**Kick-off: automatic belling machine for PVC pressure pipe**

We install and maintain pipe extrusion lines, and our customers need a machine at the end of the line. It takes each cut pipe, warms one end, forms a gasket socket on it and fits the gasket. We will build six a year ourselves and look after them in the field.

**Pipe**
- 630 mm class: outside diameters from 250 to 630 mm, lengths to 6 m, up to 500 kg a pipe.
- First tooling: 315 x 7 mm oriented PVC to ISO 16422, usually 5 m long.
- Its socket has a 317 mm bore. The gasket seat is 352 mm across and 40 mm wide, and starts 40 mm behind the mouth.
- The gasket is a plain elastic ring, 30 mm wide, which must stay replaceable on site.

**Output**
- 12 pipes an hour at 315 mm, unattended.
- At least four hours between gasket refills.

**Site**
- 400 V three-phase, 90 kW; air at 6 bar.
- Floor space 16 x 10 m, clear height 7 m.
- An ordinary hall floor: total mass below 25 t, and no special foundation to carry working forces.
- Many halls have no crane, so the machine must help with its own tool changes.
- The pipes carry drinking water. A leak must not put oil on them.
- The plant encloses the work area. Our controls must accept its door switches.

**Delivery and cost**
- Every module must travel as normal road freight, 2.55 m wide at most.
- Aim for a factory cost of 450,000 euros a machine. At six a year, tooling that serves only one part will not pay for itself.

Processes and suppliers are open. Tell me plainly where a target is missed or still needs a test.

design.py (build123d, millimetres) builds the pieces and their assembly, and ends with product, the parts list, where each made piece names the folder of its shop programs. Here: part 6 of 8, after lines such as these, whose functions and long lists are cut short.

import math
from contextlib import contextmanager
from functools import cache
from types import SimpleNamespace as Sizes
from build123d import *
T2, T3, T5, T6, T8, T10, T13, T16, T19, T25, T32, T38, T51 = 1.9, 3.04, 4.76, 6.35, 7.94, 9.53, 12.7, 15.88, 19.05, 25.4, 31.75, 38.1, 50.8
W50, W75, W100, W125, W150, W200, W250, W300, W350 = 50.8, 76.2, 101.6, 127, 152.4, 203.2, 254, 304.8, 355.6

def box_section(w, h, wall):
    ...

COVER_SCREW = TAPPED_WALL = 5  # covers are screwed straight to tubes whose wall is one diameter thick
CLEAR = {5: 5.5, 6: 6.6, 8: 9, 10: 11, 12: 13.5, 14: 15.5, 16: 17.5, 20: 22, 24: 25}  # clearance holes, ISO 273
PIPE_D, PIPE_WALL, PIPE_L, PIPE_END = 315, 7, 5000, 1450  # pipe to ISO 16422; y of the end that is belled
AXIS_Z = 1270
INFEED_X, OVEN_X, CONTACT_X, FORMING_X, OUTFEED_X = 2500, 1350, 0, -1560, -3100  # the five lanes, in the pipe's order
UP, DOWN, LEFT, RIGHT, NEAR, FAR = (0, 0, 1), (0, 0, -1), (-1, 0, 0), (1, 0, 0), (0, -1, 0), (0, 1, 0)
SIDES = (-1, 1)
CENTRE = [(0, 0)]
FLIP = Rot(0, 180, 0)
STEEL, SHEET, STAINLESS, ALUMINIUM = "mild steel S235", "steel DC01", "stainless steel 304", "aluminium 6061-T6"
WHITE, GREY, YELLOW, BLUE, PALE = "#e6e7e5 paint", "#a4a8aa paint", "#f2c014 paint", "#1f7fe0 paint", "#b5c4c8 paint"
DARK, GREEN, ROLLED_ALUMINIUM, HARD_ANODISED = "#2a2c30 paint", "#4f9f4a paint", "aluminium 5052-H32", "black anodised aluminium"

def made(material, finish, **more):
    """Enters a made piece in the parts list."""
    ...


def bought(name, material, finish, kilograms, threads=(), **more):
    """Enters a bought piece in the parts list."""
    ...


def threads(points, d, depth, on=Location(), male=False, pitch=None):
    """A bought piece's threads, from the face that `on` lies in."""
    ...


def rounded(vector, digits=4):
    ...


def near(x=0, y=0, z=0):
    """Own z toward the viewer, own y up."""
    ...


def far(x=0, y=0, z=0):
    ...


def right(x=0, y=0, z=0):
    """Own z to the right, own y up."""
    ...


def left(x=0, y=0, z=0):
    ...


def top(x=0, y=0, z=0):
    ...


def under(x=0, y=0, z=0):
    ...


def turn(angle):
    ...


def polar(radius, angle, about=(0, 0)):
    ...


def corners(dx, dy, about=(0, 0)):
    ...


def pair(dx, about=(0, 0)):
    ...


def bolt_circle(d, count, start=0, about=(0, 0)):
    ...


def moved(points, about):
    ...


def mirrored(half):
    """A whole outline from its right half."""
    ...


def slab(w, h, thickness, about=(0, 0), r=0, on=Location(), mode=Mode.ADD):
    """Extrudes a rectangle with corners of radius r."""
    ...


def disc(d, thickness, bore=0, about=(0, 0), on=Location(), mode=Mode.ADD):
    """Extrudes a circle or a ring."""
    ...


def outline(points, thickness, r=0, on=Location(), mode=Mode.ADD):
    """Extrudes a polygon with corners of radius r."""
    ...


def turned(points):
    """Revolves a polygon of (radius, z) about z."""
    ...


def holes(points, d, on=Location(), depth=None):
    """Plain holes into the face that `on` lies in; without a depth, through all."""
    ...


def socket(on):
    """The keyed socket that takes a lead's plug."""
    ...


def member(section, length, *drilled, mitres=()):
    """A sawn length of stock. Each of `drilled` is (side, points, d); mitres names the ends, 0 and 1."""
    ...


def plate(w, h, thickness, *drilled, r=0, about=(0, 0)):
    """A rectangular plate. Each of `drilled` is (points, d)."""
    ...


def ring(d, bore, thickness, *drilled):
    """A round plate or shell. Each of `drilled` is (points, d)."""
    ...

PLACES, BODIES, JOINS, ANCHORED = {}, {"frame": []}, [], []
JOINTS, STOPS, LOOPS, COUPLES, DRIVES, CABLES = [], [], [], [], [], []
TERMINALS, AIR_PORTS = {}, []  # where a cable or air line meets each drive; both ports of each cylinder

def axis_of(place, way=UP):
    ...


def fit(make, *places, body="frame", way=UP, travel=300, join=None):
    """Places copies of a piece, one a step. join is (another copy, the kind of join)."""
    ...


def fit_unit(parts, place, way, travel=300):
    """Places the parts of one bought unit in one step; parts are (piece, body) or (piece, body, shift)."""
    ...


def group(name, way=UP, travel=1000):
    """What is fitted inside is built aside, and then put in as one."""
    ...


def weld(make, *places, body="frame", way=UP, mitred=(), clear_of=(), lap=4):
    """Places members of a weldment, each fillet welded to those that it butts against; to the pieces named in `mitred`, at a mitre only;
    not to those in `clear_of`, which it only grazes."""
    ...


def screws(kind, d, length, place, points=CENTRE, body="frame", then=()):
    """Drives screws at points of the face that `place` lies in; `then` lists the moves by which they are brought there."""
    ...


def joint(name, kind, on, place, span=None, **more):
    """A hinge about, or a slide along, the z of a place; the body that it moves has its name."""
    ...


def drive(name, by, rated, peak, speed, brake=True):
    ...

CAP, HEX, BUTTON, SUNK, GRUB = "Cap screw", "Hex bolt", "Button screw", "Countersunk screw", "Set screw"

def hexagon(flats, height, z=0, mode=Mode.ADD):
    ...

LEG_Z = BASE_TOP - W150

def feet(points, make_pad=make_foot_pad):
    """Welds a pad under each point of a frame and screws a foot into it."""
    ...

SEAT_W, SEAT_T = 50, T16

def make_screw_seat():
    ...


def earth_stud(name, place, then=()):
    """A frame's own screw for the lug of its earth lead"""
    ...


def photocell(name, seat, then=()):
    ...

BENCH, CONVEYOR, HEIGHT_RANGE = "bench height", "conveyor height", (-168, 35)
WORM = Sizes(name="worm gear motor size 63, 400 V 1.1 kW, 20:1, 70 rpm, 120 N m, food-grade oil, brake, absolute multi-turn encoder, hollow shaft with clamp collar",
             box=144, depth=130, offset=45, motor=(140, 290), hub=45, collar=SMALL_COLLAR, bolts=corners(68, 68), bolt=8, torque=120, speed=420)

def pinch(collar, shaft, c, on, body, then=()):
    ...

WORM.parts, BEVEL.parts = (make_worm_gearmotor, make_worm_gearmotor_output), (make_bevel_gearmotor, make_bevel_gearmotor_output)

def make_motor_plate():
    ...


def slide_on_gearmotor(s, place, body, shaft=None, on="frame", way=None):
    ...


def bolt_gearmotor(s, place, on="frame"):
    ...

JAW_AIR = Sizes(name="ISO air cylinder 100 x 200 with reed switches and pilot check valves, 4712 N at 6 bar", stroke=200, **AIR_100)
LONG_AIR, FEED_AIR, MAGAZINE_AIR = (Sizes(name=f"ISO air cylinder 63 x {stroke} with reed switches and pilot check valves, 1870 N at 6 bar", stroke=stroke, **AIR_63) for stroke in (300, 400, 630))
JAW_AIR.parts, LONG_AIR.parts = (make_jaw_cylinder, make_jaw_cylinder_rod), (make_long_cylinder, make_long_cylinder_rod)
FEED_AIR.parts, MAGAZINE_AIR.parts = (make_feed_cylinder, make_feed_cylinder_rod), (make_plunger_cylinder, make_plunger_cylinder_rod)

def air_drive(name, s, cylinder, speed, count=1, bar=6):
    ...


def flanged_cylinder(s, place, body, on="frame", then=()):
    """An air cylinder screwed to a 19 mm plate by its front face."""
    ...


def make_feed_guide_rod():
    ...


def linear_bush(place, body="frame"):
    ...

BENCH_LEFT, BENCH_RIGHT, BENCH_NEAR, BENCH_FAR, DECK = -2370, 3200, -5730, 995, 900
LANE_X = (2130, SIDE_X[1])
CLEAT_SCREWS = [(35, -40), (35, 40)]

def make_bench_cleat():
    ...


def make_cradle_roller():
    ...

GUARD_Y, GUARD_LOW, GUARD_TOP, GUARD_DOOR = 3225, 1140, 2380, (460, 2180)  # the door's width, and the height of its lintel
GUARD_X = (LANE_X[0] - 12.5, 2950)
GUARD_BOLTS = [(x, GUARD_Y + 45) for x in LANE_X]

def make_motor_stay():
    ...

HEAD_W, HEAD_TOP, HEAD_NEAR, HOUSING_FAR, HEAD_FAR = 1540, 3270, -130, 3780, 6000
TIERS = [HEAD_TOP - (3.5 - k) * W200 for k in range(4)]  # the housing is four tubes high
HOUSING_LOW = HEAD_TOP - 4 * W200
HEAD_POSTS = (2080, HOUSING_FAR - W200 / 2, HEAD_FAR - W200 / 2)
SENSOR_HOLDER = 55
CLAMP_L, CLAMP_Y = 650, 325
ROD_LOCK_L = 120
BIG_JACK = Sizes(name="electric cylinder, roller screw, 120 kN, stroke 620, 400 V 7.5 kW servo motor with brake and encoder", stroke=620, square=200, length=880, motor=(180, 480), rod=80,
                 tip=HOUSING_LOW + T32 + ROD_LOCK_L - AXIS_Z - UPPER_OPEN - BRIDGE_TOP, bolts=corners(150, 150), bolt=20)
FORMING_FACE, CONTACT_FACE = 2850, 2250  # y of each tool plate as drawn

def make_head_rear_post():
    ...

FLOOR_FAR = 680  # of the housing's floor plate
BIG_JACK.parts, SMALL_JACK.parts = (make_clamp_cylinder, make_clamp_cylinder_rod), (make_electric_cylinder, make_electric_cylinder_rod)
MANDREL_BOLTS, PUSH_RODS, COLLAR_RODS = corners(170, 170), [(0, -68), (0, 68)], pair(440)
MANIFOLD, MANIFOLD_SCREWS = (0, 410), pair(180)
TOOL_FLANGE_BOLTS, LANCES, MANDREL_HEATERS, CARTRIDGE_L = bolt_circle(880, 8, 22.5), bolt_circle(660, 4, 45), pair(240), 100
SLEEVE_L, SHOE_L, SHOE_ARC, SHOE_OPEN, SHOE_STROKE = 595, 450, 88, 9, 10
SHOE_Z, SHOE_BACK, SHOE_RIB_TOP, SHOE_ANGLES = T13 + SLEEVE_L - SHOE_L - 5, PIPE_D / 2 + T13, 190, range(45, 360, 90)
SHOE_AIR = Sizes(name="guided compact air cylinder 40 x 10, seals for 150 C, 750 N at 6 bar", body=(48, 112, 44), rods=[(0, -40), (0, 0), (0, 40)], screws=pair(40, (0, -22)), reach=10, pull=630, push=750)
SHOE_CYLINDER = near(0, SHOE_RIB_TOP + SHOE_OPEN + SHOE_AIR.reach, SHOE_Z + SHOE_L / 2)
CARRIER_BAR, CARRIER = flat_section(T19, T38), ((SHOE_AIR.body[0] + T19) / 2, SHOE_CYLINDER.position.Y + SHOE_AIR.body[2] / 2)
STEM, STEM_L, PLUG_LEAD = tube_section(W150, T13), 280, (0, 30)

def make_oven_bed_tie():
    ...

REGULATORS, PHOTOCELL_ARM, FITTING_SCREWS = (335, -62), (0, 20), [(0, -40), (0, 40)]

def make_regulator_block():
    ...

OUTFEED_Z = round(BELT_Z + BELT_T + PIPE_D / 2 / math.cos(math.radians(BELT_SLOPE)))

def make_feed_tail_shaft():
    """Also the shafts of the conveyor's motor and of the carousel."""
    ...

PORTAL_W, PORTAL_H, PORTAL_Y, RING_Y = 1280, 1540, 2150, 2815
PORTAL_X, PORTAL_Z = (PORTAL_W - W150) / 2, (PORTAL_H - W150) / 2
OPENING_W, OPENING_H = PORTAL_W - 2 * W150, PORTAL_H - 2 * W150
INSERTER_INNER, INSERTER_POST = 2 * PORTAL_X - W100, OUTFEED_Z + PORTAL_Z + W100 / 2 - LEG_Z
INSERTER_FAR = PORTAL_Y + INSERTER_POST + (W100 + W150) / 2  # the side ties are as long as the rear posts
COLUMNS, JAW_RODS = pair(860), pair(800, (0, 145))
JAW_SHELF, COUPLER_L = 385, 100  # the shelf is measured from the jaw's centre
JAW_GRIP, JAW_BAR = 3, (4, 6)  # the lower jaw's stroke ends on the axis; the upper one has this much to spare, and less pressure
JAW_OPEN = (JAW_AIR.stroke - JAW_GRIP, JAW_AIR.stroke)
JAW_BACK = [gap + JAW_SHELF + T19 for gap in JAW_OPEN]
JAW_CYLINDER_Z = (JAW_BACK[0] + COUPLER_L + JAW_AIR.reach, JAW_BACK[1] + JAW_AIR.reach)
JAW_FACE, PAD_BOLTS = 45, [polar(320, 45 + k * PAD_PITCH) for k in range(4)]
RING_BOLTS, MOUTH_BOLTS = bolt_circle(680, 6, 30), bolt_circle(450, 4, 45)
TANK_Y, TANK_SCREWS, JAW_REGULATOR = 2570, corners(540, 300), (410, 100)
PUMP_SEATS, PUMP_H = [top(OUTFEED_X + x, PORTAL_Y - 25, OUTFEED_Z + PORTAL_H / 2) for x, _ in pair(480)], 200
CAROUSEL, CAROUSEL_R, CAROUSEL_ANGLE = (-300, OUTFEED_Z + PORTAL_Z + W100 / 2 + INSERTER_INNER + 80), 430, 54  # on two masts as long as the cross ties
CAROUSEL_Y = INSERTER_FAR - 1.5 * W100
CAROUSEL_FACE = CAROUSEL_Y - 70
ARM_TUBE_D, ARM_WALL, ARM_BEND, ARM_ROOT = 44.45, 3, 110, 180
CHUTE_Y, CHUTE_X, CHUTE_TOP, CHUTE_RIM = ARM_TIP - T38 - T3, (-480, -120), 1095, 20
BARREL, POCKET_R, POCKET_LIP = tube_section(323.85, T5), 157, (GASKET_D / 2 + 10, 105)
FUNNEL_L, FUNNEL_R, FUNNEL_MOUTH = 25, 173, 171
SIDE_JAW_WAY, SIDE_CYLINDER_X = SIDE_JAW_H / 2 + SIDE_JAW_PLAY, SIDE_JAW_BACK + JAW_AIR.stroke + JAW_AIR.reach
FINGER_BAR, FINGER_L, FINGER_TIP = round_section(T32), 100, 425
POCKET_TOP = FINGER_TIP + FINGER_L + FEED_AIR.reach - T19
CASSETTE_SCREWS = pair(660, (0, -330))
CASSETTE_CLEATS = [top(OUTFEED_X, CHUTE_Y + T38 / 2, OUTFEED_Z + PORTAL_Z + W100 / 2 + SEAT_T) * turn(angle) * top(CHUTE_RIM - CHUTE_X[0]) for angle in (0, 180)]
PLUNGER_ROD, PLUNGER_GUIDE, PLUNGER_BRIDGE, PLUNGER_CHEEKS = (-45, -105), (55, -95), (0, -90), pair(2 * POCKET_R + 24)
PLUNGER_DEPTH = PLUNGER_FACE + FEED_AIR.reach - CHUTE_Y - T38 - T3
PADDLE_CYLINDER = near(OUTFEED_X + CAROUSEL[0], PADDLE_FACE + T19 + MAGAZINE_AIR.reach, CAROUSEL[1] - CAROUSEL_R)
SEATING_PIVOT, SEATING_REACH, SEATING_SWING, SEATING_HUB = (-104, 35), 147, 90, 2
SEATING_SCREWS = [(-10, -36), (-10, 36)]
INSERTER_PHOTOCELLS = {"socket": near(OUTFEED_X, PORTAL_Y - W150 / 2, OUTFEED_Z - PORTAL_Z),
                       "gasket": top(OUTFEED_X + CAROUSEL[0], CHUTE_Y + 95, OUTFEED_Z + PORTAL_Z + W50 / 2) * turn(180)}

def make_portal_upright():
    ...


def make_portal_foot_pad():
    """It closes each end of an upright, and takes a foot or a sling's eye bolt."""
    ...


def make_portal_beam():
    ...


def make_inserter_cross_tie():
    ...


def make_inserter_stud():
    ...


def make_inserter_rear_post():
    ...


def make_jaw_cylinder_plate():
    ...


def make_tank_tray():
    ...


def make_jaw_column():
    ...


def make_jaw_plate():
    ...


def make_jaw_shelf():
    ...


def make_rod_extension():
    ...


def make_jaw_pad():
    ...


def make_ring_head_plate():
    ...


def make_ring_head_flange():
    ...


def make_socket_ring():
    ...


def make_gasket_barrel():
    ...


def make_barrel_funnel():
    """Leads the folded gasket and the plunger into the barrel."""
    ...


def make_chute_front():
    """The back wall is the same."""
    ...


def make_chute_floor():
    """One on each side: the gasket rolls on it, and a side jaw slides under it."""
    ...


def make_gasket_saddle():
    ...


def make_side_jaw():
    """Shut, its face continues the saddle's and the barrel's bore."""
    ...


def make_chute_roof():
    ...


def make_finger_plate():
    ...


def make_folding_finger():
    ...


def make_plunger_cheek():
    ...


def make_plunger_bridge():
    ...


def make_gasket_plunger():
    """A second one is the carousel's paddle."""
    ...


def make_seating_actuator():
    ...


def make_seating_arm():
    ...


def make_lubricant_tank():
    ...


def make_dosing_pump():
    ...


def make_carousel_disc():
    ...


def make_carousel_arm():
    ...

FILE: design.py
def weld_inserter_frame(at, halves):
    """at is on the pipe's axis in the portal; halves are the same place, with z up and down."""
    sides, floor = pair(2 * PORTAL_X), LEG_Z - OUTFEED_Z
    stud_y, rear = RING_Y - PORTAL_Y + SEAT_T + W100 / 2, INSERTER_FAR - PORTAL_Y
    weld(make_portal_beam, halves[0] * right(-OPENING_W / 2, 0, PORTAL_Z))
    weld(make_portal_upright, *[at * top(x, 0, floor) for x, _ in sides])
    weld(make_portal_foot_pad, *[at * top(x, 0, PORTAL_H / 2 - T25) for x, _ in sides])
    weld(make_portal_beam, halves[1] * right(-OPENING_W / 2, 0, PORTAL_Z), way=NEAR)
    for half, z in zip(halves, JAW_CYLINDER_Z):
        weld(make_inserter_rear_post, *[half * far(x, W150 / 2, PORTAL_Z) for x, _ in sides], way=FAR)
        weld(make_jaw_cylinder_plate, *[half * top(*p, z - T19) for p in JAW_RODS], way=FAR)
    weld(make_inserter_stud, *[at * top(x, stud_y, W100 / 2 - PORTAL_Z) for x, _ in sides], way=FAR)
    weld(make_inserter_rear_post, *[at * top(x, rear, floor) for x, _ in sides], way=FAR)
    weld(make_inserter_cross_tie, *[at * right(-INSERTER_INNER / 2, y, z) for y, z in ((stud_y, CASSETTE_SCREWS[0][1]), (rear, PORTAL_Z), (rear, -PORTAL_Z))], way=FAR)
    weld(make_screw_seat, *[near(OUTFEED_X, RING_Y + SEAT_T, OUTFEED_Z) * Pos(*p) for p in CASSETTE_SCREWS])
    weld(make_screw_seat, *[cleat * Pos(*p, -SEAT_T) for cleat in CASSETTE_CLEATS for p in CLEAT_SCREWS], *PUMP_SEATS)
    weld(make_screw_seat, INSERTER_PHOTOCELLS["socket"], way=NEAR)
    earth_stud("inserter", at * far(200, rear + W100 / 2, -PORTAL_Z))
    weld(make_tank_tray, at * top(0, TANK_Y - PORTAL_Y, PORTAL_Z + W100 / 2))
    weld(make_inserter_cross_tie, *[at * top(CAROUSEL[0] + x + side * (T13 + W100) / 2, rear, PORTAL_Z + W100 / 2) for (x, _), side in zip(PLUNGER_CHEEKS, SIDES)])
    weld(make_plunger_cheek, *[PADDLE_CYLINDER * right(x - T13 / 2, 0, -PLUNGER_DEPTH / 2) for x, _ in PLUNGER_CHEEKS], way=NEAR)
    weld(make_plunger_bridge, PADDLE_CYLINDER, way=NEAR)
    weld(make_head_rear_post, right(OUTFEED_X + CAROUSEL[0] - 2 * W200 + W100, CAROUSEL_Y + W100 / 2, CAROUSEL[1] - 80 - W100 / 2), way=NEAR)
    weld(make_motor_plate, near(OUTFEED_X + CAROUSEL[0], CAROUSEL_Y, CAROUSEL[1]), way=NEAR)
    feet([(OUTFEED_X + x, PORTAL_Y) for x, _ in sides], make_portal_foot_pad)
    feet([(OUTFEED_X + x, INSERTER_FAR) for x, _ in sides])


def build_cassette(head):
    """The parts that suit one size of gasket, and the finger and side jaws that fold it."""
    chute = near(OUTFEED_X, CHUTE_Y, OUTFEED_Z)
    back, sides = chute * top(z=-T38 - T3), {"left side jaw": chute * under(z=-T38 / 2), "right side jaw": chute * top(z=-T38 / 2)}
    with group("gasket cassette", UP, 1500):
        weld(make_chute_front, chute)
        weld(make_barrel_funnel, chute * under(z=T3 + FUNNEL_L), way=NEAR)
        weld(make_gasket_barrel, head * FLIP, way=NEAR)
        weld(make_ring_head_plate, head, way=NEAR)
        weld(make_gasket_saddle, chute * top(z=-T38), way=FAR)
        weld(make_chute_floor, *[side * top(z=-T38 / 2) for side in sides.values()], way=FAR)
        weld(make_chute_roof, *[chute * top(x - CHUTE_X[1], 0, -T38) for x in (CHUTE_X[0] - CHUTE_RIM, CHUTE_X[1], -CHUTE_X[0])], way=FAR)
        weld(make_chute_front, back, way=FAR)
        weld(make_plunger_cheek, *[back * right(x - T13 / 2, 0, -PLUNGER_DEPTH / 2) for x, _ in PLUNGER_CHEEKS], way=DOWN)
        weld(make_plunger_bridge, back * top(z=-PLUNGER_DEPTH - T19), way=FAR)
        weld(make_finger_plate, chute * far(0, POCKET_TOP, -T38 / 2))
        for side in sides.values():
            weld(make_jaw_cylinder_plate, side * left(SIDE_CYLINDER_X), way=axis_of(side, RIGHT))
        weld(make_bench_cleat, *CASSETTE_CLEATS)
        weld(make_motor_stay, back * under(CAROUSEL[0], PORTAL_Z))
        weld(make_screw_seat, INSERTER_PHOTOCELLS["gasket"])
    screws(CAP, 10, 25, head * top(z=T13), CASSETTE_SCREWS, then=[(0, 0, -500)])
    for cleat in CASSETTE_CLEATS:
        screws(CAP, 10, 20, cleat * top(z=T10), CLEAT_SCREWS)
    for name, side in sides.items():
        face = left if axis_of(side, RIGHT)[0] > 0 else right
        place = face(*(side * Pos(SIDE_CYLINDER_X, 0)).position)
        air_drive(name, JAW_AIR, flanged_cylinder(JAW_AIR, place, name, then=[(0, 0, -700)]), 150)
        fit(make_side_jaw, side * top(JAW_AIR.stroke, 0, -T32 / 2), body=name, way=[tuple(axis_of(side, (-JAW_AIR.stroke - POCKET_R, 0, 0))), (0, -2000, 0)])
        joint(name, "slide", "frame", place, (0, JAW_AIR.stroke))
    finger = under(OUTFEED_X, CHUTE_Y + T38 / 2, OUTFEED_Z + POCKET_TOP + T19) * turn(90)
    air_drive("finger", FEED_AIR, flanged_cylinder(FEED_AIR, finger, "finger", then=[(0, -100, 0), (0, 0, 1000)]), 300)
    fit(make_folding_finger, finger * top(z=FEED_AIR.reach), body="finger", way=[(0, 0, -FINGER_TIP - FINGER_L / 2), (0, -2000, 0)])
    joint("finger", "slide", "frame", finger, (0, FEED_AIR.stroke))


def build_jaws(at, halves):
    jaws = dict(zip(("upper jaw", "lower jaw"), halves))
    with group("jaws", NEAR):
        for (name, half), gap in zip(jaws.items(), JAW_OPEN):
            centre = half * top(z=gap)
            with group(name, axis_of(half)):
                weld(make_jaw_shelf, centre * top(z=JAW_SHELF), body=name)
                weld(make_jaw_plate, centre * near(y=-JAW_FACE), body=name, way=NEAR)
                for about in COLUMNS:
                    linear_bush(centre * under(*about, JAW_SHELF), name)
                fit(make_jaw_pad, centre * near(y=-JAW_FACE - T13), body=name, way=NEAR)
                screws(CAP, 12, 55, centre * near(y=-JAW_FACE - T13 - T38), PAD_BOLTS, name)
            if half is halves[0]:
                fit(make_jaw_column, *[at * top(x, 0, -OPENING_H / 2) for x, _ in COLUMNS], way=DOWN)
    for (name, half), z, bar in zip(jaws.items(), JAW_CYLINDER_Z, JAW_BAR):
        screws(CAP, 16, 40, half * top(z=OPENING_H / 2 + T5), COLUMNS, then=[axis_of(half, (0, 0, 400))])
        for about in JAW_RODS:
            if half is halves[0]:
                fit(make_rod_extension, half * top(*about, JAW_BACK[0]), body=name)
            cylinder = flanged_cylinder(JAW_AIR, half * under(*about, z), name, then=[axis_of(half, (0, 0, -300))])
        joint(name, "slide", "frame", half * under(z=JAW_AIR.stroke + JAW_SHELF), (0, JAW_AIR.stroke))
        air_drive(name, JAW_AIR, cylinder, 150, len(JAW_RODS), bar)


def build_carousel():
    name, motor_place = "carousel", far(OUTFEED_X + CAROUSEL[0], CAROUSEL_Y, CAROUSEL[1])
    face, paddle = near(OUTFEED_X + CAROUSEL[0], CAROUSEL_FACE, CAROUSEL[1]) * turn(CAROUSEL_ANGLE), PADDLE_CYLINDER * top(z=MAGAZINE_AIR.reach)
    linear_bush(PADDLE_CYLINDER * under(*PLUNGER_GUIDE))
    air_drive("paddle", MAGAZINE_AIR, flanged_cylinder(MAGAZINE_AIR, PADDLE_CYLINDER * Pos(*PLUNGER_ROD), "paddle"), 30)
    with group("paddle", NEAR, 2000):
        fit(make_gasket_plunger, paddle, body="paddle")
        fit(make_jaw_column, paddle * under(*PLUNGER_GUIDE), body="paddle", way=FAR)  # as a guide rod
        screws(CAP, 16, 40, paddle * top(*PLUNGER_GUIDE, T19), body="paddle")
    motor = slide_on_gearmotor(WORM, motor_place * turn(90), name)
    bolt_gearmotor(WORM, motor_place)
    with group(name, NEAR):
        shaft = weld(make_feed_tail_shaft, face * under(z=10), body=name)
        weld(make_carousel_disc, face * top(z=-T8), body=name, way=NEAR)
        weld(make_carousel_arm, *[face * turn(90 * k) * top(z=ARM_TUBE_D / 2) for k in range(4)], body=name, way=NEAR)
    pinch(motor[1], shaft, WORM.collar, motor_place * turn(90) * top(z=WORM.depth + 1), name)
    joint(name, "hinge", "frame", motor_place)
    joint("paddle", "slide", "frame", PADDLE_CYLINDER * Pos(*PLUNGER_ROD), (0, MAGAZINE_AIR.stroke), after={name: CAROUSEL_ANGLE - 90})
    drive(name, motor, WORM.torque, 200, WORM.speed)


def build_plunger(at):
    """at is on the barrel's axis, in the front face of the plunger's cylinder."""
    name, back = "plunger", at * top(z=FEED_AIR.reach)
    pivot = back * top(*SEATING_PIVOT)
    arm = pivot * turn(-SEATING_SWING / 2) * top(z=SEATING_HUB)
    linear_bush(at * under(*PLUNGER_GUIDE))
    air_drive(name, FEED_AIR, flanged_cylinder(FEED_AIR, at * Pos(*PLUNGER_ROD), name, then=[(0, 0, 60), (0, -2000, 0)]), 400)
    with group(name, NEAR, 3200):
        fit(make_gasket_plunger, back, body=name)
        actuator = fit_unit([(make_seating_actuator, name), (make_seating_arm, "seating arm", turn(-SEATING_SWING / 2))], pivot, FAR)
        screws(CAP, 6, 16, pivot * top(z=-6) * Rot(180, 0, 0), SEATING_SCREWS, name)
        fit(make_cradle_roller, arm * top(SEATING_REACH, 0, T16), body="seating arm", way=NEAR)
        fit(make_feed_guide_rod, back * under(*PLUNGER_GUIDE), body=name, way=FAR)  # as a guide rod, it keeps the plunger from turning
        screws(CAP, 16, 40, back * top(*PLUNGER_GUIDE, T19), body=name)
    joint(name, "slide", "frame", at * Pos(*PLUNGER_ROD), (0, FEED_AIR.stroke))
    joint("seating arm", "hinge", name, pivot, (0, SEATING_SWING))
    drive("seating arm", actuator, 10, 10, 180, brake=False)
    TERMINALS["seating arm"] = name, pivot * under(z=-95)


def build_inserter():
    at, head = top(OUTFEED_X, PORTAL_Y, OUTFEED_Z), near(OUTFEED_X, RING_Y, OUTFEED_Z)
    tank = at * top(0, TANK_Y - PORTAL_Y, PORTAL_Z + W100 / 2 + T6)
    with group("inserter", [(0, 0, 100), (-1500, 0, 0)]):
        with group("inserter frame"):
            weld_inserter_frame(at, [at, at * FLIP])
        build_jaws(at, [at, at * FLIP])
        build_cassette(head)
        build_plunger(near(OUTFEED_X, CHUTE_Y + T38 + T3 + PLUNGER_DEPTH + T19, OUTFEED_Z))
        fit(make_ring_head_flange, head * top(z=T13), travel=1300)
        screws(CAP, 12, 30, head * top(z=T13 + T19), RING_BOLTS)
        fit(make_socket_ring, head * top(z=T13 + T19), way=NEAR, travel=900)
        screws(CAP, 12, 55, head * top(z=T13 + T19 + T38), MOUTH_BOLTS)
        build_carousel()
        fit(make_lubricant_tank, tank)
        screws(CAP, 6, 16, tank * top(z=10), TANK_SCREWS)
        fit(make_regulator_block, tank * top(*JAW_REGULATOR))
        screws(CAP, 6, 16, tank * top(*JAW_REGULATOR, 4), FITTING_SCREWS)
        for seat in PUMP_SEATS:
            fit(make_dosing_pump, seat * top(z=SEAT_T))
            screws(CAP, 10, 20, seat * top(z=SEAT_T + 6))
        for name, seat in INSERTER_PHOTOCELLS.items():
            photocell(name, seat)


# ---------------------------------------------------------------- Guards
# The machine brings only the fence of the gantry's bay and two screens. The site's enclosure shuts the cell, and its door switches go to the safety PLC.

FENCE_H, FENCE_PITCH, FENCE_X, FENCE_Y = 2100, 1085, -100, -6880
SIDE_FENCE = (-3790, 900)
FENCE_SCREW, FENCE_LEVELS, PANEL_LOW, PANEL_T, PANEL_FRAME = 12, (300, 1120, 1940), 150, 20, 25
PANEL_W = FENCE_PITCH - 2
PANEL_SCREWS = [(x, z) for x, _ in pair(FENCE_PITCH - 2 * FENCE_SCREW) for z in FENCE_LEVELS]
GATE, GATE_LOCK = "mesh gate 1083 x 1950 with hinge strip", "door handle with bolt, for a guard-locking switch"
LOCK_SCREWS = pair(80, (60 - PANEL_W / 2, FENCE_LEVELS[1]))
STOP_STATION = "emergency stop station, 40 mm mushroom, two channels, 24 V"
KNUCKLES, SWITCH_LEVELS = (500, 1700), (FENCE_LEVELS[1] - 120, FENCE_LEVELS[1] + 60)
SWITCH_SCREWS = [(-FENCE_PITCH / 2 - FENCE_SCREW, z) for z in SWITCH_LEVELS]
FENCE_TUBE = box_section(W50, W50, T6)


def post_holes(levels):
    return [(x, z - T10) for x, _ in pair(2 * FENCE_SCREW) for z in levels]


@made(STEEL, BLUE)
def make_fence_post():
    return member(FENCE_TUBE, FENCE_H - T10, (DOWN, post_holes(SWITCH_LEVELS)[:2], 6), *((side, post_holes(FENCE_LEVELS), 6) for side in (DOWN, LEFT)))


@made(STEEL, BLUE)
def make_fence_foot():
    return plate(150, 150, T10, (corners(110, 110), CLEAR[12]), r=10)


def mesh(width, low, high, rail=None, x=0):
    """Welded wire, 25 x 150, in a frame."""
    middle, w, h = (x, (low + high) / 2), width - 2 * PANEL_FRAME, high - low - 2 * PANEL_FRAME
    slab(width, high - low, PANEL_T, middle)
    slab(w, h, PANEL_T, middle, mode=Mode.SUBTRACT)
    for z, grid, wire in ((6.9, (25, 0, int(w / 25) - 1, 1), (3, h + 10)), (10, (0, 150, 1, int(h / 150)), (w + 10, 3))):
        with BuildSketch(Plane.XY.offset(z)) as wires:
            with Locations(middle), GridLocations(*grid):
                Rectangle(*wire)
        extrude(wires.sketch, 3)
    if rail:
        slab(width, PANEL_FRAME, PANEL_T, (x, rail))


@bought("welded mesh guard panel 1083 x 1950", "steel", BLUE, 14)
def make_fence_panel():
    with BuildPart() as part:
        mesh(PANEL_W, PANEL_LOW, FENCE_H, FENCE_LEVELS[1])
        holes(PANEL_SCREWS, CLEAR[6])
    return part.part


def knuckle(z):
    return far(FENCE_PITCH / 2, z, PANEL_T)


@bought(GATE, "steel", BLUE, 15, threads(LOCK_SCREWS, 6, PANEL_T, top(z=PANEL_T)))
def make_gate():
    with BuildPart() as part:
        mesh(PANEL_W, PANEL_LOW, FENCE_H, FENCE_LEVELS[1])
        holes(LOCK_SCREWS, 6)
        for z in KNUCKLES:
            disc(21, -51, on=knuckle(z), mode=Mode.SUBTRACT)
            disc(20, 50, on=knuckle(z))
            disc(10.1, 45, on=knuckle(z), mode=Mode.SUBTRACT)
            disc(15, 5.2, on=knuckle(z + 39.9), mode=Mode.SUBTRACT)
    return part.part


@bought(GATE, "steel", BLUE, 3)
def make_gate_hinge_strip():
    x = FENCE_PITCH / 2 + FENCE_SCREW
    with BuildPart() as part:
        slab(24, FENCE_H - PANEL_LOW, PANEL_T, (x, (FENCE_H + PANEL_LOW) / 2))
        for z in KNUCKLES:
            disc(21, 51, on=knuckle(z), mode=Mode.SUBTRACT)
            disc(20, -50, on=knuckle(z))
            disc(10, 40, on=knuckle(z))
            disc(14, 5, on=knuckle(z + 40))
        with Locations(*[(x, z, PANEL_T) for z in FENCE_LEVELS]):
            CounterBoreHole(CLEAR[6] / 2, 5.5, 10)
    return part.part


@bought(GATE_LOCK, "zinc", "black plastic", 1.2)
def make_gate_lock():
    return plate(110, 170, 45, (LOCK_SCREWS, CLEAR[6]), r=6, about=(60 - PANEL_W / 2, FENCE_LEVELS[1]))


@bought(GATE_LOCK, "zinc", "red paint", 0.3)
def make_gate_handle():
    with BuildPart() as part:
        disc(26, 50, about=(80 - PANEL_W / 2, FENCE_LEVELS[1] + 30))
        slab(140, 26, 16, (137 - PANEL_W / 2, FENCE_LEVELS[1] + 30), 12, top(z=40))
    return part.part


@bought("guard-locking switch 24 V, two channels, 2000 N", "zinc", "black plastic", 1.2)
def make_gate_switch():
    return plate(70, 230, 48, (SWITCH_SCREWS, CLEAR[6]), r=4, about=(-FENCE_PITCH / 2 - 38, sum(SWITCH_LEVELS) / 2))


@bought(STOP_STATION, "PC", "yellow plastic", 0.25)
def make_stop_station():
    with BuildPart() as part:
        slab(50, 90, 10, (0, 35), 5)
        slab(50, 72, 55, (0, 55), 6)
        holes(pair(2 * FENCE_SCREW), CLEAR[6])
    return part.part


def mushroom():
    with BuildPart() as part:
        turned([(0, 0), (14, 0), (14, 18), (20, 18), (20, 28), (14, 33), (0, 34)])
    return part.part


@bought(STOP_STATION, "PC", "red plastic", 0.05)
def make_stop_button():
    return mushroom()


@made(STEEL, WHITE)
def make_station_plate():
    """It carries a stop button."""
    return plate(56, 118, T10, (pair(2 * FENCE_SCREW), 6), about=(0, 46))


def stop_station(name, plate_place, thickness=T10):
    place = plate_place * top(z=thickness)
    fit_unit([(make_stop_station, "frame"), (make_stop_button, "frame", top(0, 55, 55))], place, UP)
    screws(CAP, 6, 16, place * top(z=10), pair(2 * FENCE_SCREW), then=[axis_of(place, (0, 0, 100))])
    TERMINALS[name + " stop station"] = "frame", place * far(0, 91, 30)


@bought("mesh tunnel guard 830 x 1460 for pipe to 400: lintel and two side panels", "steel", BLUE, 16)
def make_lane_guard():
    (door, lintel), foot = GUARD_DOOR, DECK + SEAT_T
    with BuildPart() as part:
        for x, outer, side in zip(LANE_X, GUARD_X, SIDES):
            inner, toe = INFEED_X + side * door / 2, x + side * PANEL_FRAME / 2
            mesh(abs(outer - inner), GUARD_LOW, lintel + PANEL_FRAME, x=(outer + inner) / 2)
            slab(abs(toe - inner), PANEL_FRAME, PANEL_T, ((toe + inner) / 2, GUARD_LOW + PANEL_FRAME / 2))
            slab(PANEL_FRAME, PANEL_T, GUARD_LOW - foot, on=far(x, foot, PANEL_T / 2))
            slab(SEAT_W, 80, 10, (0, -30), on=far(x, foot, PANEL_T / 2))
        mesh(GUARD_X[1] - GUARD_X[0], lintel, GUARD_TOP, x=sum(GUARD_X) / 2)
        holes([(-x, GUARD_Y - y) for x, y in GUARD_BOLTS], CLEAR[10], far(0, foot + 10, PANEL_T / 2), 10)
    return part.part


def build_lane_guard():
    fit(make_lane_guard, near(y=GUARD_Y + PANEL_T / 2))
    screws(CAP, 10, 20, top(z=DECK + SEAT_T + 10), GUARD_BOLTS)


def build_fence():
    xs, half = [FENCE_X + k * FENCE_PITCH for k in range(3)], FENCE_PITCH / 2
    posts = [(xs[0], FENCE_Y, 0), (xs[1], FENCE_Y, 0), (xs[2], FENCE_Y, 90), (xs[0], FENCE_Y + FENCE_PITCH, -90), (xs[2], FENCE_Y + FENCE_PITCH, 90),
             *((SIDE_FENCE[0], SIDE_FENCE[1] + k * FENCE_PITCH, 0) for k in range(2))]
    for k, (x, y, angle) in enumerate(posts):
        with group(f"fence post {k + 1}", LEFT if x == SIDE_FENCE[0] else NEAR, 300):
            ANCHORED.append(weld(make_fence_foot, top(x, y)))
            weld(make_fence_post, top(x, y, T10) * turn(angle))
    for place in (*(near(x + half, FENCE_Y - W50 / 2) for x in xs[:2]), right(xs[2] + W50 / 2, FENCE_Y + half), left(SIDE_FENCE[0] - W50 / 2, SIDE_FENCE[1] + half)):
        fit(make_fence_panel, place, way=axis_of(place))
        screws(CAP, 6, 30, place * top(z=PANEL_T), PANEL_SCREWS)
    gate, station = left(xs[0] - W50 / 2, FENCE_Y + half), far(xs[0], FENCE_Y + FENCE_PITCH + W50 / 2, FENCE_LEVELS[1])
    fit_unit([(make_gate_hinge_strip, "frame"), (make_gate, "gate")], gate, LEFT)
    fit_unit([(make_gate_lock, "gate"), (make_gate_handle, "gate", top(z=45))], gate * top(z=PANEL_T), LEFT)
    screws(CAP, 6, 60, gate * top(z=PANEL_T + 45), LOCK_SCREWS, "gate")
    screws(CAP, 6, 16, gate * top(z=10), [(half + FENCE_SCREW, z) for z in FENCE_LEVELS])
    fit(make_gate_switch, gate, way=LEFT)
    screws(CAP, 6, 60, gate * top(z=48), SWITCH_SCREWS)
    TERMINALS["gate switch"] = "frame", gate * near(-half - 50, sum(SWITCH_LEVELS) / 2 - 115, 24)
    joint("gate", "hinge", "frame", gate * knuckle(KNUCKLES[0]), (0, 180), holds_by="hand")
    stop_station("gate", station, 0)


# ---------------------------------------------------------------- Operator's panel

PANEL_AT, PANEL_BOX, PANEL_ARM_Z = (-4200, 1500, 1510), (550, 340, 140), 2790
PANEL_STOP = top(130, 105, PANEL_BOX[2] / 2 + 12)
ARM_ROOT_X, ARM_SEAT_Z, ARM_BOLTS = -2900, 2640, corners(110, 110)
CONSOLE = "operator panel with 12 inch touch screen, keys and emergency stop, 24 V 40 W"


@made(STEEL, WHITE)
def make_panel_arm_seat():
    return plate(140, 140, T13, (ARM_BOLTS, 8), r=10)


@bought("support arm system 80, 1300 x 1100, with base, elbows and coupling", "aluminium", "#d5d7d6 paint", 17)
def make_panel_arm():
    """Its origin is the middle of its base; the panel's cable runs inside."""
    reach, rise, drop = PANEL_AT[0] - ARM_ROOT_X, PANEL_ARM_Z - ARM_SEAT_Z, PANEL_AT[2] + PANEL_BOX[1] / 2 - ARM_SEAT_Z
    with BuildPart() as part:
        with BuildLine(Plane.XZ):
            FilletPolyline((0, 0), (0, rise), (reach, rise), (reach, drop), radius=55)
        with BuildSketch():
            RectangleRounded(80, 80, 14)
        sweep()
        for end in (top(), top(reach, 0, drop)):
            slab(136, 136, 12, r=14, on=end)
            holes(ARM_BOLTS, CLEAR[8], end, 12)
    return part.part


@bought(CONSOLE, "aluminium", "#d5d7d6 paint", 11, threads(ARM_BOLTS, 8, 16, far(y=PANEL_BOX[1] / 2)) + threads(CENTRE, 20, 20, PANEL_STOP))
def make_operator_panel():
    face = top(z=PANEL_BOX[2] / 2)
    with BuildPart() as part:
        slab(*PANEL_BOX, r=15, on=top(z=-PANEL_BOX[2] / 2))
        with BuildSketch(Plane(face)):  # keys
            with Locations((180, 0)):
                with GridLocations(50, 70, 3, 4):
                    Circle(14)
            with Locations((-90, -125)):
                with GridLocations(50, 0, 5, 1):
                    Circle(14)
        extrude(amount=12)
        holes(ARM_BOLTS, 8, far(y=PANEL_BOX[1] / 2), 16)
        holes(CENTRE, 20, PANEL_STOP, 20)
        socket(under(z=-PANEL_BOX[2] / 2))
    return part.part


@bought(CONSOLE, "glass", "#39424a plastic", 1.5)
def make_touch_screen():
    return plate(290, 210, 5, r=6, about=(-90, 30))


@bought(CONSOLE, "PC", "red plastic", 0.05, threads(CENTRE, 20, 16, male=True))
def make_panel_stop_button():
    with BuildPart() as part:
        add(mushroom())
        disc(20, -16)
    return part.part


def weld_panel_bracket():
    weld(make_oven_bed_tie, left(FORMING_X - HEAD_W / 2, PANEL_AT[1], ARM_SEAT_Z - T13 - W100 / 2), way=LEFT)
    weld(make_panel_arm_seat, top(ARM_ROOT_X, PANEL_AT[1], ARM_SEAT_Z - T13))


def build_panel():
    root, panel = top(ARM_ROOT_X, PANEL_AT[1], ARM_SEAT_Z), near(*PANEL_AT)
    fit(make_panel_arm, root)
    screws(CAP, 8, 25, root * top(z=12), ARM_BOLTS)
    box, screen, _ = fit_unit([(make_operator_panel, "frame"), (make_touch_screen, "frame", top(z=PANEL_BOX[2] / 2)), (make_panel_stop_button, "frame", PANEL_STOP)], panel, DOWN)
    JOINS.append([screen, box, "glue"])
    screws(CAP, 8, 25, panel * far(y=PANEL_BOX[1] / 2 + 12), ARM_BOLTS)
    TERMINALS["panel"] = "frame", panel * under(z=-PANEL_BOX[2] / 2)


# ---------------------------------------------------------------- The pipe

@bought("PVC-O pipe 315 x 7, 5 m, ISO 16422", "PVC", "#6aa9e8 plastic", 47, prop=True)
def make_pipe():
    return ring(PIPE_D, PIPE_D - 2 * PIPE_WALL, PIPE_L)


def build_pipe():
    pipe = fit(make_pipe, near(OVEN_X, PIPE_END, AXIS_Z) * turn(-90), body="lift", way=[(0, 0, 100), (0, -2500, 0), (-1000, 0, 0), (0, 0, 1000)])
    JOINS.extend([pipe, blade, "rests"] for blade in BODIES["lift"] if blade.startswith("Lift blade") and blade != "Lift blade-1")

# ---------------------------------------------------------------- Control cabinet

CABINET, CABINET_AT, PLINTH = (1100, 2000, 500), (1370, 6100), 200
DOOR_SCREWS, GEAR_PLATE_SCREWS, GEAR_PLATE_Z = corners(1060, 1900), corners(900, 1780), 25
GEAR_PLATE_HOLE = 10  # ISO 273 coarse, for the M8 screws in the enclosure's bosses, which are tightened to 12 N m
SERVO_DRIVE, INVERTER, CONTROLLER, POWER_UNIT, RELAY_BANK, SWITCHGEAR = (110, 380, 250), (70, 230, 170), (420, 130, 110), (110, 130, 130), (260, 130, 140), (140, 200, 130)
VALVE_ISLAND, TERMINAL_RAIL, TERMINAL_ROW = (340, 160, 130), (920, 60, 70), (0, -700)
BREAKER_ROW = (945, 80, 75)
COOLER, COOLER_UNIT = (1040, 1020, 490), "roof-mounted cabinet cooler 400 V 1.5 kW, 4 kW of cooling, with a bay for the braking resistors"
COOLER_SCREWS, CABINET_ROOF = corners(CABINET[0] - 30, 400), far(0, CABINET[1] / 2, CABINET[2] / 2)
COOLER_GRILLE = [(-490, 30), (230, 30), (230, 680), (-490, 560)]
DUCT, DUCT_SLOT, CROSS_DUCT_Y = (400, 1300, 70), 20, 5490
TRUNKS = {OUTFEED_X: 2, FORMING_X: 3, CONTACT_X: 3, OVEN_X: 2, 2600: 2}  # where a duct runs forward under the frames, and how many lengths it has
MAIN_SWITCH, HANDLE_SCREWS = (-350, -400), corners(60, 60)
AIR_VALVES, LEAD_ENTRY, SUPPLY_ENTRY = (280, -400), GEAR_PLATE_Z + 40, GEAR_PLATE_Z + 105
GLAND_SEAT = far(MAIN_SWITCH[0], 12 - CABINET[1] / 2, SUPPLY_ENTRY)
DOOR_NUTS = moved(HANDLE_SCREWS, MAIN_SWITCH)


def lugs(size, about=(0, 0)):
    return [(about[0], about[1] + side * (size[1] / 2 + 10)) for side in SIDES]


def panel_gear(size):
    """A case on two lugs, with cooling slots and a row of terminals."""
    w, h, depth = size
    with BuildPart() as part:
        slab(w, h, depth, r=4)
        slab(30, h + 40, 3, r=6)
        slab(w - 16, 22, -18, (0, 11 - h / 2), on=top(z=depth), mode=Mode.SUBTRACT)
        for k in range(3):
            slab(w - 24, 5, -3, (0, h / 2 - 18 - 12 * k), on=top(z=depth), mode=Mode.SUBTRACT)
        holes(lugs(size), CLEAR[COVER_SCREW])
    return part.part


@bought("steel enclosure 1100 x 2000 x 500 on a plinth", "steel", GREY, 120,
        threads(DOOR_SCREWS, 6, 10, top(z=CABINET[2])) + threads(GEAR_PLATE_SCREWS, 8, 23, top(z=GEAR_PLATE_Z)) + threads(CENTRE, 50, 12, GLAND_SEAT)
        + threads(COOLER_SCREWS, 8, 20, CABINET_ROOF))
def make_cabinet():
    w, h, depth = CABINET
    with BuildPart() as part:
        slab(w, h + PLINTH, depth, (0, -PLINTH / 2))
        slab(w - 4, h + PLINTH, depth - 12, (0, -PLINTH / 2 - 2), on=top(z=2), mode=Mode.SUBTRACT)
        slab(w - 80, h - 80, -10, on=top(z=depth), mode=Mode.SUBTRACT)
        slab(w - 80, 2 * (PLINTH - 40), depth, (0, -h / 2 - PLINTH), mode=Mode.SUBTRACT)  # cable way
        slab(w, depth, 2, on=far(0, -h / 2, depth / 2))  # floor, with a clamping strip for the leads
        slab(TERMINAL_RAIL[0], 40, 2, on=far(0, -h / 2, LEAD_ENTRY), mode=Mode.SUBTRACT)
        disc(80, -12, on=GLAND_SEAT)
        holes(CENTRE, 50, GLAND_SEAT, 13)
        holes([(MAIN_SWITCH[0] - AIR_VALVES[0], 0)], 14, GLAND_SEAT, 13)
        sole = far(0, -h / 2 - PLINTH, depth / 2)
        for about in pair(w - 80):  # anchor flanges
            slab(80, depth, 5, about, on=sole)
        holes(corners(w - 90, depth - 100), CLEAR[12], sole, 6)
        for about in GEAR_PLATE_SCREWS:
            disc(30, GEAR_PLATE_Z, about=about)
        holes(GEAR_PLATE_SCREWS, 8, top(z=GEAR_PLATE_Z), 23)
        holes(DOOR_SCREWS, 6, top(z=depth), 11)
        for about in COOLER_SCREWS:
            disc(20, -20, about=about, on=CABINET_ROOF)
        holes(COOLER_SCREWS, 8, CABINET_ROOF, 20)
        holes(pair(500), 250, CABINET_ROOF, 3)  # air to and from the cooler
    return part.part


@bought("enclosure door 1100 x 2000", "steel", GREY, 35, threads(DOOR_NUTS, 6, 10, top(z=3)))
def make_cabinet_door():
    with BuildPart() as part:
        slab(*CABINET[:2], 3, r=8)
        for about in DOOR_NUTS:
            disc(14, -7, about=about)
        holes(DOOR_NUTS, 6)
        holes([MAIN_SWITCH], 14)
        holes(DOOR_SCREWS, CLEAR[6])
    return part.part


@bought("cable gland M50 with strain relief, for cable 30 to 38", "brass", "nickel", 0.25, threads(CENTRE, 50, 10, male=True))
def make_cable_gland():
    with BuildPart() as part:
        disc(50, -10)
        hexagon(57, 8)
        disc(52, 42)
        hexagon(57, 18, 20)
        holes(CENTRE, 37)
    return part.part


@bought(COOLER_UNIT, "steel", "#c4c9cd paint", 70)
def make_cabinet_cooler():
    w, h, depth = COOLER
    sole = far(z=CABINET[2] / 2)
    with BuildPart() as part:
        slab(w, h, depth, (0, h / 2))
        slab(CABINET[0], CABINET[2], 6, on=sole)
        outline(COOLER_GRILLE, 20, 10, mode=Mode.SUBTRACT)
        for k in range(5):  # louvres of the resistors' bay
            slab(200, 24, 10, (380, 110 + 130 * k), 8, mode=Mode.SUBTRACT)
        holes(pair(500), 250, sole * FLIP, 100)
        holes(COOLER_SCREWS, CLEAR[8], sole)
    return part.part

@bought(COOLER_UNIT, "aluminium", DARK, 5)
def make_cooler_grille():
    with BuildPart() as part:
        outline(COOLER_GRILLE, 20, 10)
        for k in range(8):
            slab(660, 20, 10, (-130, 80 + 60 * k), mode=Mode.SUBTRACT)
    return part.part


@bought("door-coupling rotary handle with shaft, takes three padlocks", "PA6", "red plastic", 0.4)
def make_isolator_handle():
    with BuildPart() as part:
        slab(80, 80, 8, r=6)
        disc(56, 25)
        slab(22, 100, 25, r=8, on=top(z=25))
        disc(12, GEAR_PLATE_Z + T5 + SWITCHGEAR[2] - CABINET[2] - 3)
        holes(HANDLE_SCREWS, CLEAR[6])
    return part.part


@made("galvanised steel DX51D", "zinc steel")
def make_gear_plate():
    return plate(960, 1840, T5, ([p for size, places in CABINET_GEAR.values() for about in places for p in lugs(size, about)], COVER_SCREW), (GEAR_PLATE_SCREWS, GEAR_PLATE_HOLE), r=8)


@bought("servo drive 400 V 32 A, 64 A peak, two motor outputs, with safe torque off and brake output", "aluminium", "#3a3f46 plastic", 9)
def make_servo_drive():
    return panel_gear(SERVO_DRIVE)


@bought("inverter 400 V 1.5 kW, 8 A peak, with safe torque off, brake relay and encoder input", "aluminium", "#3a3f46 plastic", 1.8)
def make_inverter():
    return panel_gear(INVERTER)


@bought("safety PLC with 96 inputs, 64 outputs and 12 thermocouple inputs, 24 V 60 W", "PC", "#5b6670 plastic", 3)
def make_controller():
    return panel_gear(CONTROLLER)


@bought("power supply 400 V to 24 V 40 A, with electronic fuses of 2 to 6 A on its outputs", "aluminium", "aluminium", 2)
def make_power_unit():
    return panel_gear(POWER_UNIT)


@bought("solid-state relay bank 400 V, 12 x 32 A, with fuses and heat sink", "aluminium", "black plastic", 4)
def make_relay_bank():
    return panel_gear(RELAY_BANK)


@bought("main switch and circuit breaker 400 V 160 A", "PC", "#d5d7d6 plastic", 2.5)
def make_main_switch():
    return panel_gear(SWITCHGEAR)


@bought("row of 25 slim three-pole circuit breakers 400 V on a comb busbar: 7 x 32 A, 15 x 10 A, 3 x 6 A", "PC", "#d5d7d6 plastic", 8)
def make_breaker_row():
    return panel_gear(BREAKER_ROW)


@bought("floor cable duct 400 x 70 x 1300, aluminium, tread plate lid, slotted sides, anchored", "aluminium", "aluminium", 7)
def make_cable_cover():
    w, length, height = DUCT
    with BuildPart() as part:
        slab(w, length, height)
        slab(w - 6, length, height - 4.5, on=top(z=1.5), mode=Mode.SUBTRACT)
        slab(w, length - 40, DUCT_SLOT, on=top(z=1.5), mode=Mode.SUBTRACT)
        for about in corners(w - 20, length - 20):
            slab(20, 20, height, about)
        holes(corners(w - 20, length - 20), CLEAR[8])
    return part.part


@bought("safety contactor 400 V 185 A, coil 24 V", "PC", "#d5d7d6 plastic", 2.5)
def make_contactor():
    return panel_gear(SWITCHGEAR)


@bought("valve island with filter regulator and dump valve, 20 x 5/2, 24 V, G1/2 inlet", "aluminium", "anodised aluminium", 4)
def make_valve_island():
    return panel_gear(VALVE_ISLAND)


@bought("terminal rail with earth bar, keyed plugs and air bulkheads", "PA6", "#8d9298 plastic", 4)
def make_terminal_rail():
    return panel_gear(TERMINAL_RAIL)


CABINET_GEAR = {
    make_servo_drive: (SERVO_DRIVE, [(-390 + 130 * k, 600) for k in range(7)]),
    make_inverter: (INVERTER, [(72 * k, 190) for k in range(-6, 7)]),
    make_controller: (CONTROLLER, [(-220, -100)]),
    make_power_unit: (POWER_UNIT, [(80, -100)]),
    make_relay_bank: (RELAY_BANK, [(300, -100)]),
    make_main_switch: (SWITCHGEAR, [MAIN_SWITCH]),
    make_contactor: (SWITCHGEAR, [(-170, -400), (10, -400)]),
    make_breaker_row: (BREAKER_ROW, [(0, -585)]),
    make_valve_island: (VALVE_ISLAND, [AIR_VALVES]),
    make_terminal_rail: (TERMINAL_RAIL, [TERMINAL_ROW]),
}


def build_cabinet():
    at = far(*CABINET_AT, PLINTH + CABINET[1] / 2)
    face = at * top(z=GEAR_PLATE_Z + T5)
    with group("cabinet", FAR):
        ANCHORED.append(fit(make_cabinet, at))
        fit(make_cable_gland, at * GLAND_SEAT, way=[(0, 0, 60), (0, 600, 0)])
        with group("gear plate", FAR):
            fit(make_gear_plate, at * top(z=GEAR_PLATE_Z))
            for make, (size, places) in CABINET_GEAR.items():
                fit(make, *[face * Pos(*about) for about in places], way=FAR)
                screws(BUTTON, COVER_SCREW, 10, face * top(z=3), [p for about in places for p in lugs(size, about)], then=[(0, 300, 0)])
        screws(CAP, 8, 25, face, GEAR_PLATE_SCREWS, then=[(0, 600, 0)])
        fit(make_cabinet_door, at * top(z=CABINET[2]), way=FAR)
        screws(CAP, 6, 16, at * top(z=CABINET[2] + 3), DOOR_SCREWS)
        fit(make_isolator_handle, at * top(*MAIN_SWITCH, CABINET[2] + 3), way=FAR, travel=500)
        screws(CAP, 6, 16, at * top(*MAIN_SWITCH, CABINET[2] + 11), HANDLE_SCREWS)
        fit_unit([(make_cabinet_cooler, "frame"), (make_cooler_grille, "frame")], at * top(y=CABINET[1] / 2), UP)
        screws(CAP, 8, 25, at * CABINET_ROOF * top(z=6), COOLER_SCREWS)


def build_ducts():
    """One crosses under the far ends of the heads, and a trunk leaves it under each frame."""
    w, length, _ = DUCT
    crossing = [*((OUTFEED_X - w / 2 + (k + 0.5) * length, CROSS_DUCT_Y) for k in range(5)), (CABINET_AT[0] + 80, CROSS_DUCT_Y + w)]
    trunks = [top(x, CROSS_DUCT_Y - w / 2 - (k + 0.5) * length) for x, count in TRUNKS.items() for k in range(count)]
    ANCHORED.extend(fit(make_cable_cover, place) for place in [*(top(*p) * turn(90) for p in crossing), *trunks])


# ---------------------------------------------------------------- Cables and air lines

SERVO_LEAD, MOTOR_LEAD, HEATER_LEAD, SIGNAL_LEAD, AIR_LINE = (14, "#e0701a rubber"), (14, "black rubber"), (14, "#8a3b2a silicone rubber"), (10, "#6f7478 rubber"), (12, "#b02a30 plastic")
LOOM, MAINS_LEAD, MULTICORE, ENERGY_CHAIN = (7, "#27408b plastic"), (36, "black rubber"), (16, "#b02a30 plastic"), (60, "black plastic")
EARTH_LEAD, PILOT_LINE, CARTRIDGE_LEAD = (9, "#8fb522 plastic"), (8, "#b02a30 plastic"), (6, "#8a3b2a silicone rubber")
SWITCH_LEAD, THIN_LINE, COOLING_HOSE, SMALL_CHAIN = (5, "#6f7478 rubber"), (4, "#b02a30 plastic"), (27, "#27408b rubber"), (24, "black plastic")  # the hose's bore is 19
LEAD_PITCH, RAIL_PITCH, FLOOR_RUN, PLUG_ROOM = 20, 15, 10, 120
LEAD_LOOP = ((0, 80), (0.25, 0), (0.55, 0))  # the standing half of a hanging U: share of its width, height over its bottom
SWITCH_DROPS = {"hot-air oven limit 2": (24, 0)}  # how far aside a lead drops to the floor, clear of sills and feet
BENCH_LOOP, BENCH_RUN_Y, BENCH_RUN_Z = (2350, 1850), -70, 430  # where the leads rise in a loop to the bench, and cross it under the sill
FEEDS, BENCH_FEEDS = [], []


def cable(kind, *runs):
    """Each run is a body and the corners that are clipped to it; between two runs the cable hangs free."""
    through = []
    for body, *points in runs:
        points = [Vector(p) for p, before in zip(points, [None, *points]) if before is None or math.dist(p, before) > 1]
        legs = [b - a for a, b in zip(points, points[1:])]
        marks = [(points[0], legs[0])]
        for corner, a, b in zip(points[1:], legs, legs[1:]):
            r = min(6 * kind[0], 0.48 * a.length, 0.48 * b.length)
            marks += [(corner - a.normalized() * r, a), (corner + b.normalized() * r, b)]
        through += [[body, rounded(p), rounded(way.normalized())] for p, way in [*marks, (points[-1], legs[-1])]]
    CABLES.append({"d": kind[0], "finish": kind[1], "through": through})


def link(kind, body, place, *points):
    """A short cable within one body, by its corners as seen from a place."""
    cable(kind, (body, *[(place * Pos(*p)).position for p in points]))


def plug(name, room=PLUG_ROOM):
    """The last two points of a cable that ends at a terminal."""
    place = TERMINALS[name][1]
    return [tuple((place * top(z=z)).position) for z in (room, 0)]


def feed(kind, x, points, *runs):
    """A cable from the cabinet: it leaves the nearest duct for x, and rises to the first of its points."""
    trunk = min(TRUNKS, key=lambda t: abs(t - x))
    if abs(x - trunk) < DUCT[0] / 2 + 80 and points[0][1] > CROSS_DUCT_Y - DUCT[0] / 2 - TRUNKS[trunk] * DUCT[1]:  # over the lid: it comes out at the side
        x = trunk + math.copysign(DUCT[0] / 2 + 80, x - trunk)
        points = [(x, *points[0][1:]), *points]
    FEEDS.append((trunk, x, kind, points, runs))


def bench_feed(kind, points, *runs):
    """A cable that hangs in a loop under the lane, with slack for the bench's stroke, and is clipped to the bench from there."""
    k = len(BENCH_FEEDS)
    BENCH_FEEDS.append(kind)
    x, y, z = BENCH_LOOP[0] + k * LEAD_PITCH, BENCH_LOOP[1], BENCH_RUN_Z + k * RAIL_PITCH
    cross = max(BENCH_RUN_Y, min(points[0][1], y - 250))
    way = [(x, cross, z), (points[0][0], cross, z)] if abs(points[0][0] - x) > 150 else [(points[0][0], cross, z)] * (points[0][1] < y)
    feed(kind, x, [(x, y + 600, FLOOR_RUN), (x, y + 400, FLOOR_RUN)], (BENCH, (x, y, z - 130), (x, y, z), *way, *points), *runs)


def lay_feeds():
    """They leave the terminal rail in two rows and cross in layers. In a trunk, those that leave it first lie outermost."""
    start_z = PLINTH + CABINET[1] / 2 + TERMINAL_ROW[1] - TERMINAL_RAIL[1] / 2
    feeds, abreast = sorted(FEEDS, key=lambda f: (f[0], math.copysign(f[3][0][1] - BENCH_NEAR, f[1] - f[0]), f[1])), 20
    width = lambda trunk, leads: sum(f[2][0] + 1 for f in leads if f[0] == trunk)
    for k, (trunk, x, kind, points, runs) in enumerate(feeds):
        start_x, start_y = CABINET_AT[0] + ((k + 0.5) / len(feeds) - 0.5) * (TERMINAL_RAIL[0] - 20), CABINET_AT[1] + LEAD_ENTRY + SIDES[k % 2] * LEAD_PITCH / 2
        y, z = CROSS_DUCT_Y + (abreast / 2 - k % abreast) * RAIL_PITCH, FLOOR_RUN + (1 + k // abreast % 3) * RAIL_PITCH
        lane = trunk + (width(trunk, feeds[:k]) - width(trunk, feeds[k + 1:])) / 2
        ramp, out = math.copysign(200, lane - start_x), points[0][1]
        layer = [(start_x + ramp, y, z), (lane - ramp, y, z)] * (abs(lane - start_x) > 600)
        branch = [(lane, out), (x, out)] if abs(x - lane) > 100 and points[0][2] > FLOOR_RUN else [(lane, out + 200), (x, out)]
        cable(kind, ("frame", (start_x, start_y, start_z), (start_x, start_y, FLOOR_RUN), (start_x, y + 100 * (not layer), FLOOR_RUN), *layer,
                     *[(*p, FLOOR_RUN) for p in ((lane, y), *branch)], *points), *runs)


def rolling_loop(place, fixed, moving, travel, low, high):
    bight = (fixed + moving - travel / 2 - high + low) / 2 - 50
    points = [tuple((place * Pos(x, 0, z)).position) for x, z in ((fixed, low), (bight, low), (bight, high), (bight + 200, high), (moving - 100, high), (moving, high))]
    return points[:4], points[4:]


def wire_heads():
    riser_y, roof = HEAD_POSTS[0] + 150, HEAD_TOP - 200
    for k, (x, spindle) in enumerate(((FORMING_X, "forming carriage screw"), (CONTACT_X, "contact oven screw"))):
        end = plug(spindle)
        feed(SERVO_LEAD, x + 300, [(x + 300, *end[0][1:]), *end])
        for side, n in zip((1, -1), (5 * k + 1, 5 * k + 2)):
            feed(SERVO_LEAD, x + side * 200, [(x + side * 200, *plug(f"Electric cylinder-{n}", 100)[0][1:]), *plug(f"Electric cylinder-{n}", 100)])
        y, z = HEAD_NEAR + W100 / 2, HOUSING_LOW - 60
        feed(SIGNAL_LEAD, x - 570, [(x - 570, riser_y, z), (x - 570, y, z), (x - SENSOR_HOLDER / 2, y, z)])
        end = plug(f"Clamp cylinder-{k + 1}")
        lock = HOUSING_LOW + T32 + ROD_LOCK_L / 2
        feed(PILOT_LINE, x - 606, [(x - 606, riser_y, TIERS[1]), (x - 60, riser_y, TIERS[1]), (x - 60, FLOOR_FAR - 100, TIERS[1]), (x - 60, FLOOR_FAR - 100, lock), (x - 60, CLAMP_Y + BIG_JACK.square / 2, lock)])
        feed(SERVO_LEAD, x - 590, [(x - 590, riser_y, end[0][2]), (x, riser_y, end[0][2]), *end])
    for k in range(3):  # collar and segments
        x, y, end = FORMING_X + 550 + k * LEAD_PITCH, riser_y + k * LEAD_PITCH, plug(f"Electric cylinder-{k + 3}", 95)
        feed(SERVO_LEAD, x, [(x, y, roof), (end[0][0], y, roof), (end[0][0], y, roof - 200)], ("forming carriage", (*end[0][:2], 1850), *end))
    forming, contact = near(FORMING_X, FORMING_FACE, AXIS_Z), near(CONTACT_X, CONTACT_FACE, AXIS_Z)
    heaters = [(*polar(SHOE_BACK + SHOE_OPEN + 3, angle), SHOE_Z) for angle in SHOE_ANGLES]
    ports = [(*polar(CARRIER[1] - 15, angle + 90), SHOE_CYLINDER.position.Z - SHOE_AIR.body[1] / 2) for angle in SHOE_ANGLES]
    for k, (kind, (x, dz), inside) in enumerate(((HEATER_LEAD, COLLAR_RODS[1], [(*COLLAR_RODS[1], 90), (*heaters[0][:2], 90), heaters[0]]), (HEATER_LEAD, PLUG_LEAD, [(*PLUG_LEAD, 100), (0, 55, T13 + STEM_L)]),
                                                 (PILOT_LINE, COLLAR_RODS[0], [(*COLLAR_RODS[0], 280), (*ports[0][:2], 280), ports[0]]))):
        lane, y, z, tip = 550 + k * LEAD_PITCH, riser_y + k * LEAD_PITCH, AXIS_Z + dz, [tuple((contact * Pos(*p)).position) for p in inside]
        feed(kind, lane, [(lane, y, roof), (x, y, roof), (x, y + 300, roof)], ("contact oven", (x, CONTACT_FACE + 300, z), *tip))
    for kind, ends, z in ((CARTRIDGE_LEAD, heaters, 140), (THIN_LINE, ports, 115)):  # from shoe to shoe
        for a, b in zip(ends, ends[1:]):
            link(kind, "contact oven", contact, a, (*a[:2], z), (*b[:2], z), b)
    for k in range(2):  # from cartridge to cartridge
        a, b = bolt_circle(114, 3, 90)[k:k + 2]
        link(CARTRIDGE_LEAD, "contact oven", contact * top(z=T13 + STEM_L), (*a, 0), (*a, -50), (*b, -50), (*b, 0))
    for (dx, dz), kind, lane in zip([*MANDREL_HEATERS, MANIFOLD], (CARTRIDGE_LEAD, CARTRIDGE_LEAD, SWITCH_LEAD), (532, -532, -550)):
        x, y, z = FORMING_X + dx, riser_y - 30 - abs(dz) / 10, AXIS_Z + dz
        end = (x, FORMING_FACE + (2 * T25 + 85) * (kind is SWITCH_LEAD), z)
        feed(kind, FORMING_X + lane, [(FORMING_X + lane, y, roof), (x, y, roof), (x, y, roof - 200)], ("forming carriage", (x, end[1] + 130, 1850), (x, end[1] + 130, z), end))
    x, y, z, inlet = FORMING_X - 560, riser_y + 120, COOLING_HOSE[0] / 2 + 2 * FLOOR_RUN, (FORMING_X - 50, FORMING_FACE + 2 * T25 + 24)
    over_duct = [(x, CROSS_DUCT_Y + dy, z + dz) for dy, dz in mirrored([(DUCT[0], 0), (DUCT[0] / 2 + 50, DUCT[2] - 10)])]
    cable(COOLING_HOSE, ("frame", (x, HEAD_FAR + 900, z), *over_duct, (x, y, z), (x, y, roof), (inlet[0], y, roof), (inlet[0], y, roof - 400)),
          ("forming carriage", (*inlet, 1950), (*inlet, AXIS_Z + MANIFOLD[1] + 30)))
    for x, z in LANCES:  # a tube from the manifold to each lance; the lower ones go round the collar's cylinders
        side, outlet = math.copysign(1, x), MANIFOLD[1] - math.copysign(15, z)
        way = [(x, outlet, -75), (x, outlet - 70, -160)] if z > 0 else [(340 * side, outlet, -75), (340 * side, z, -160)]
        link(AIR_LINE, "forming carriage", forming, (78 * side, outlet, -75), *way, (x, z, -160), (x, z, 0))
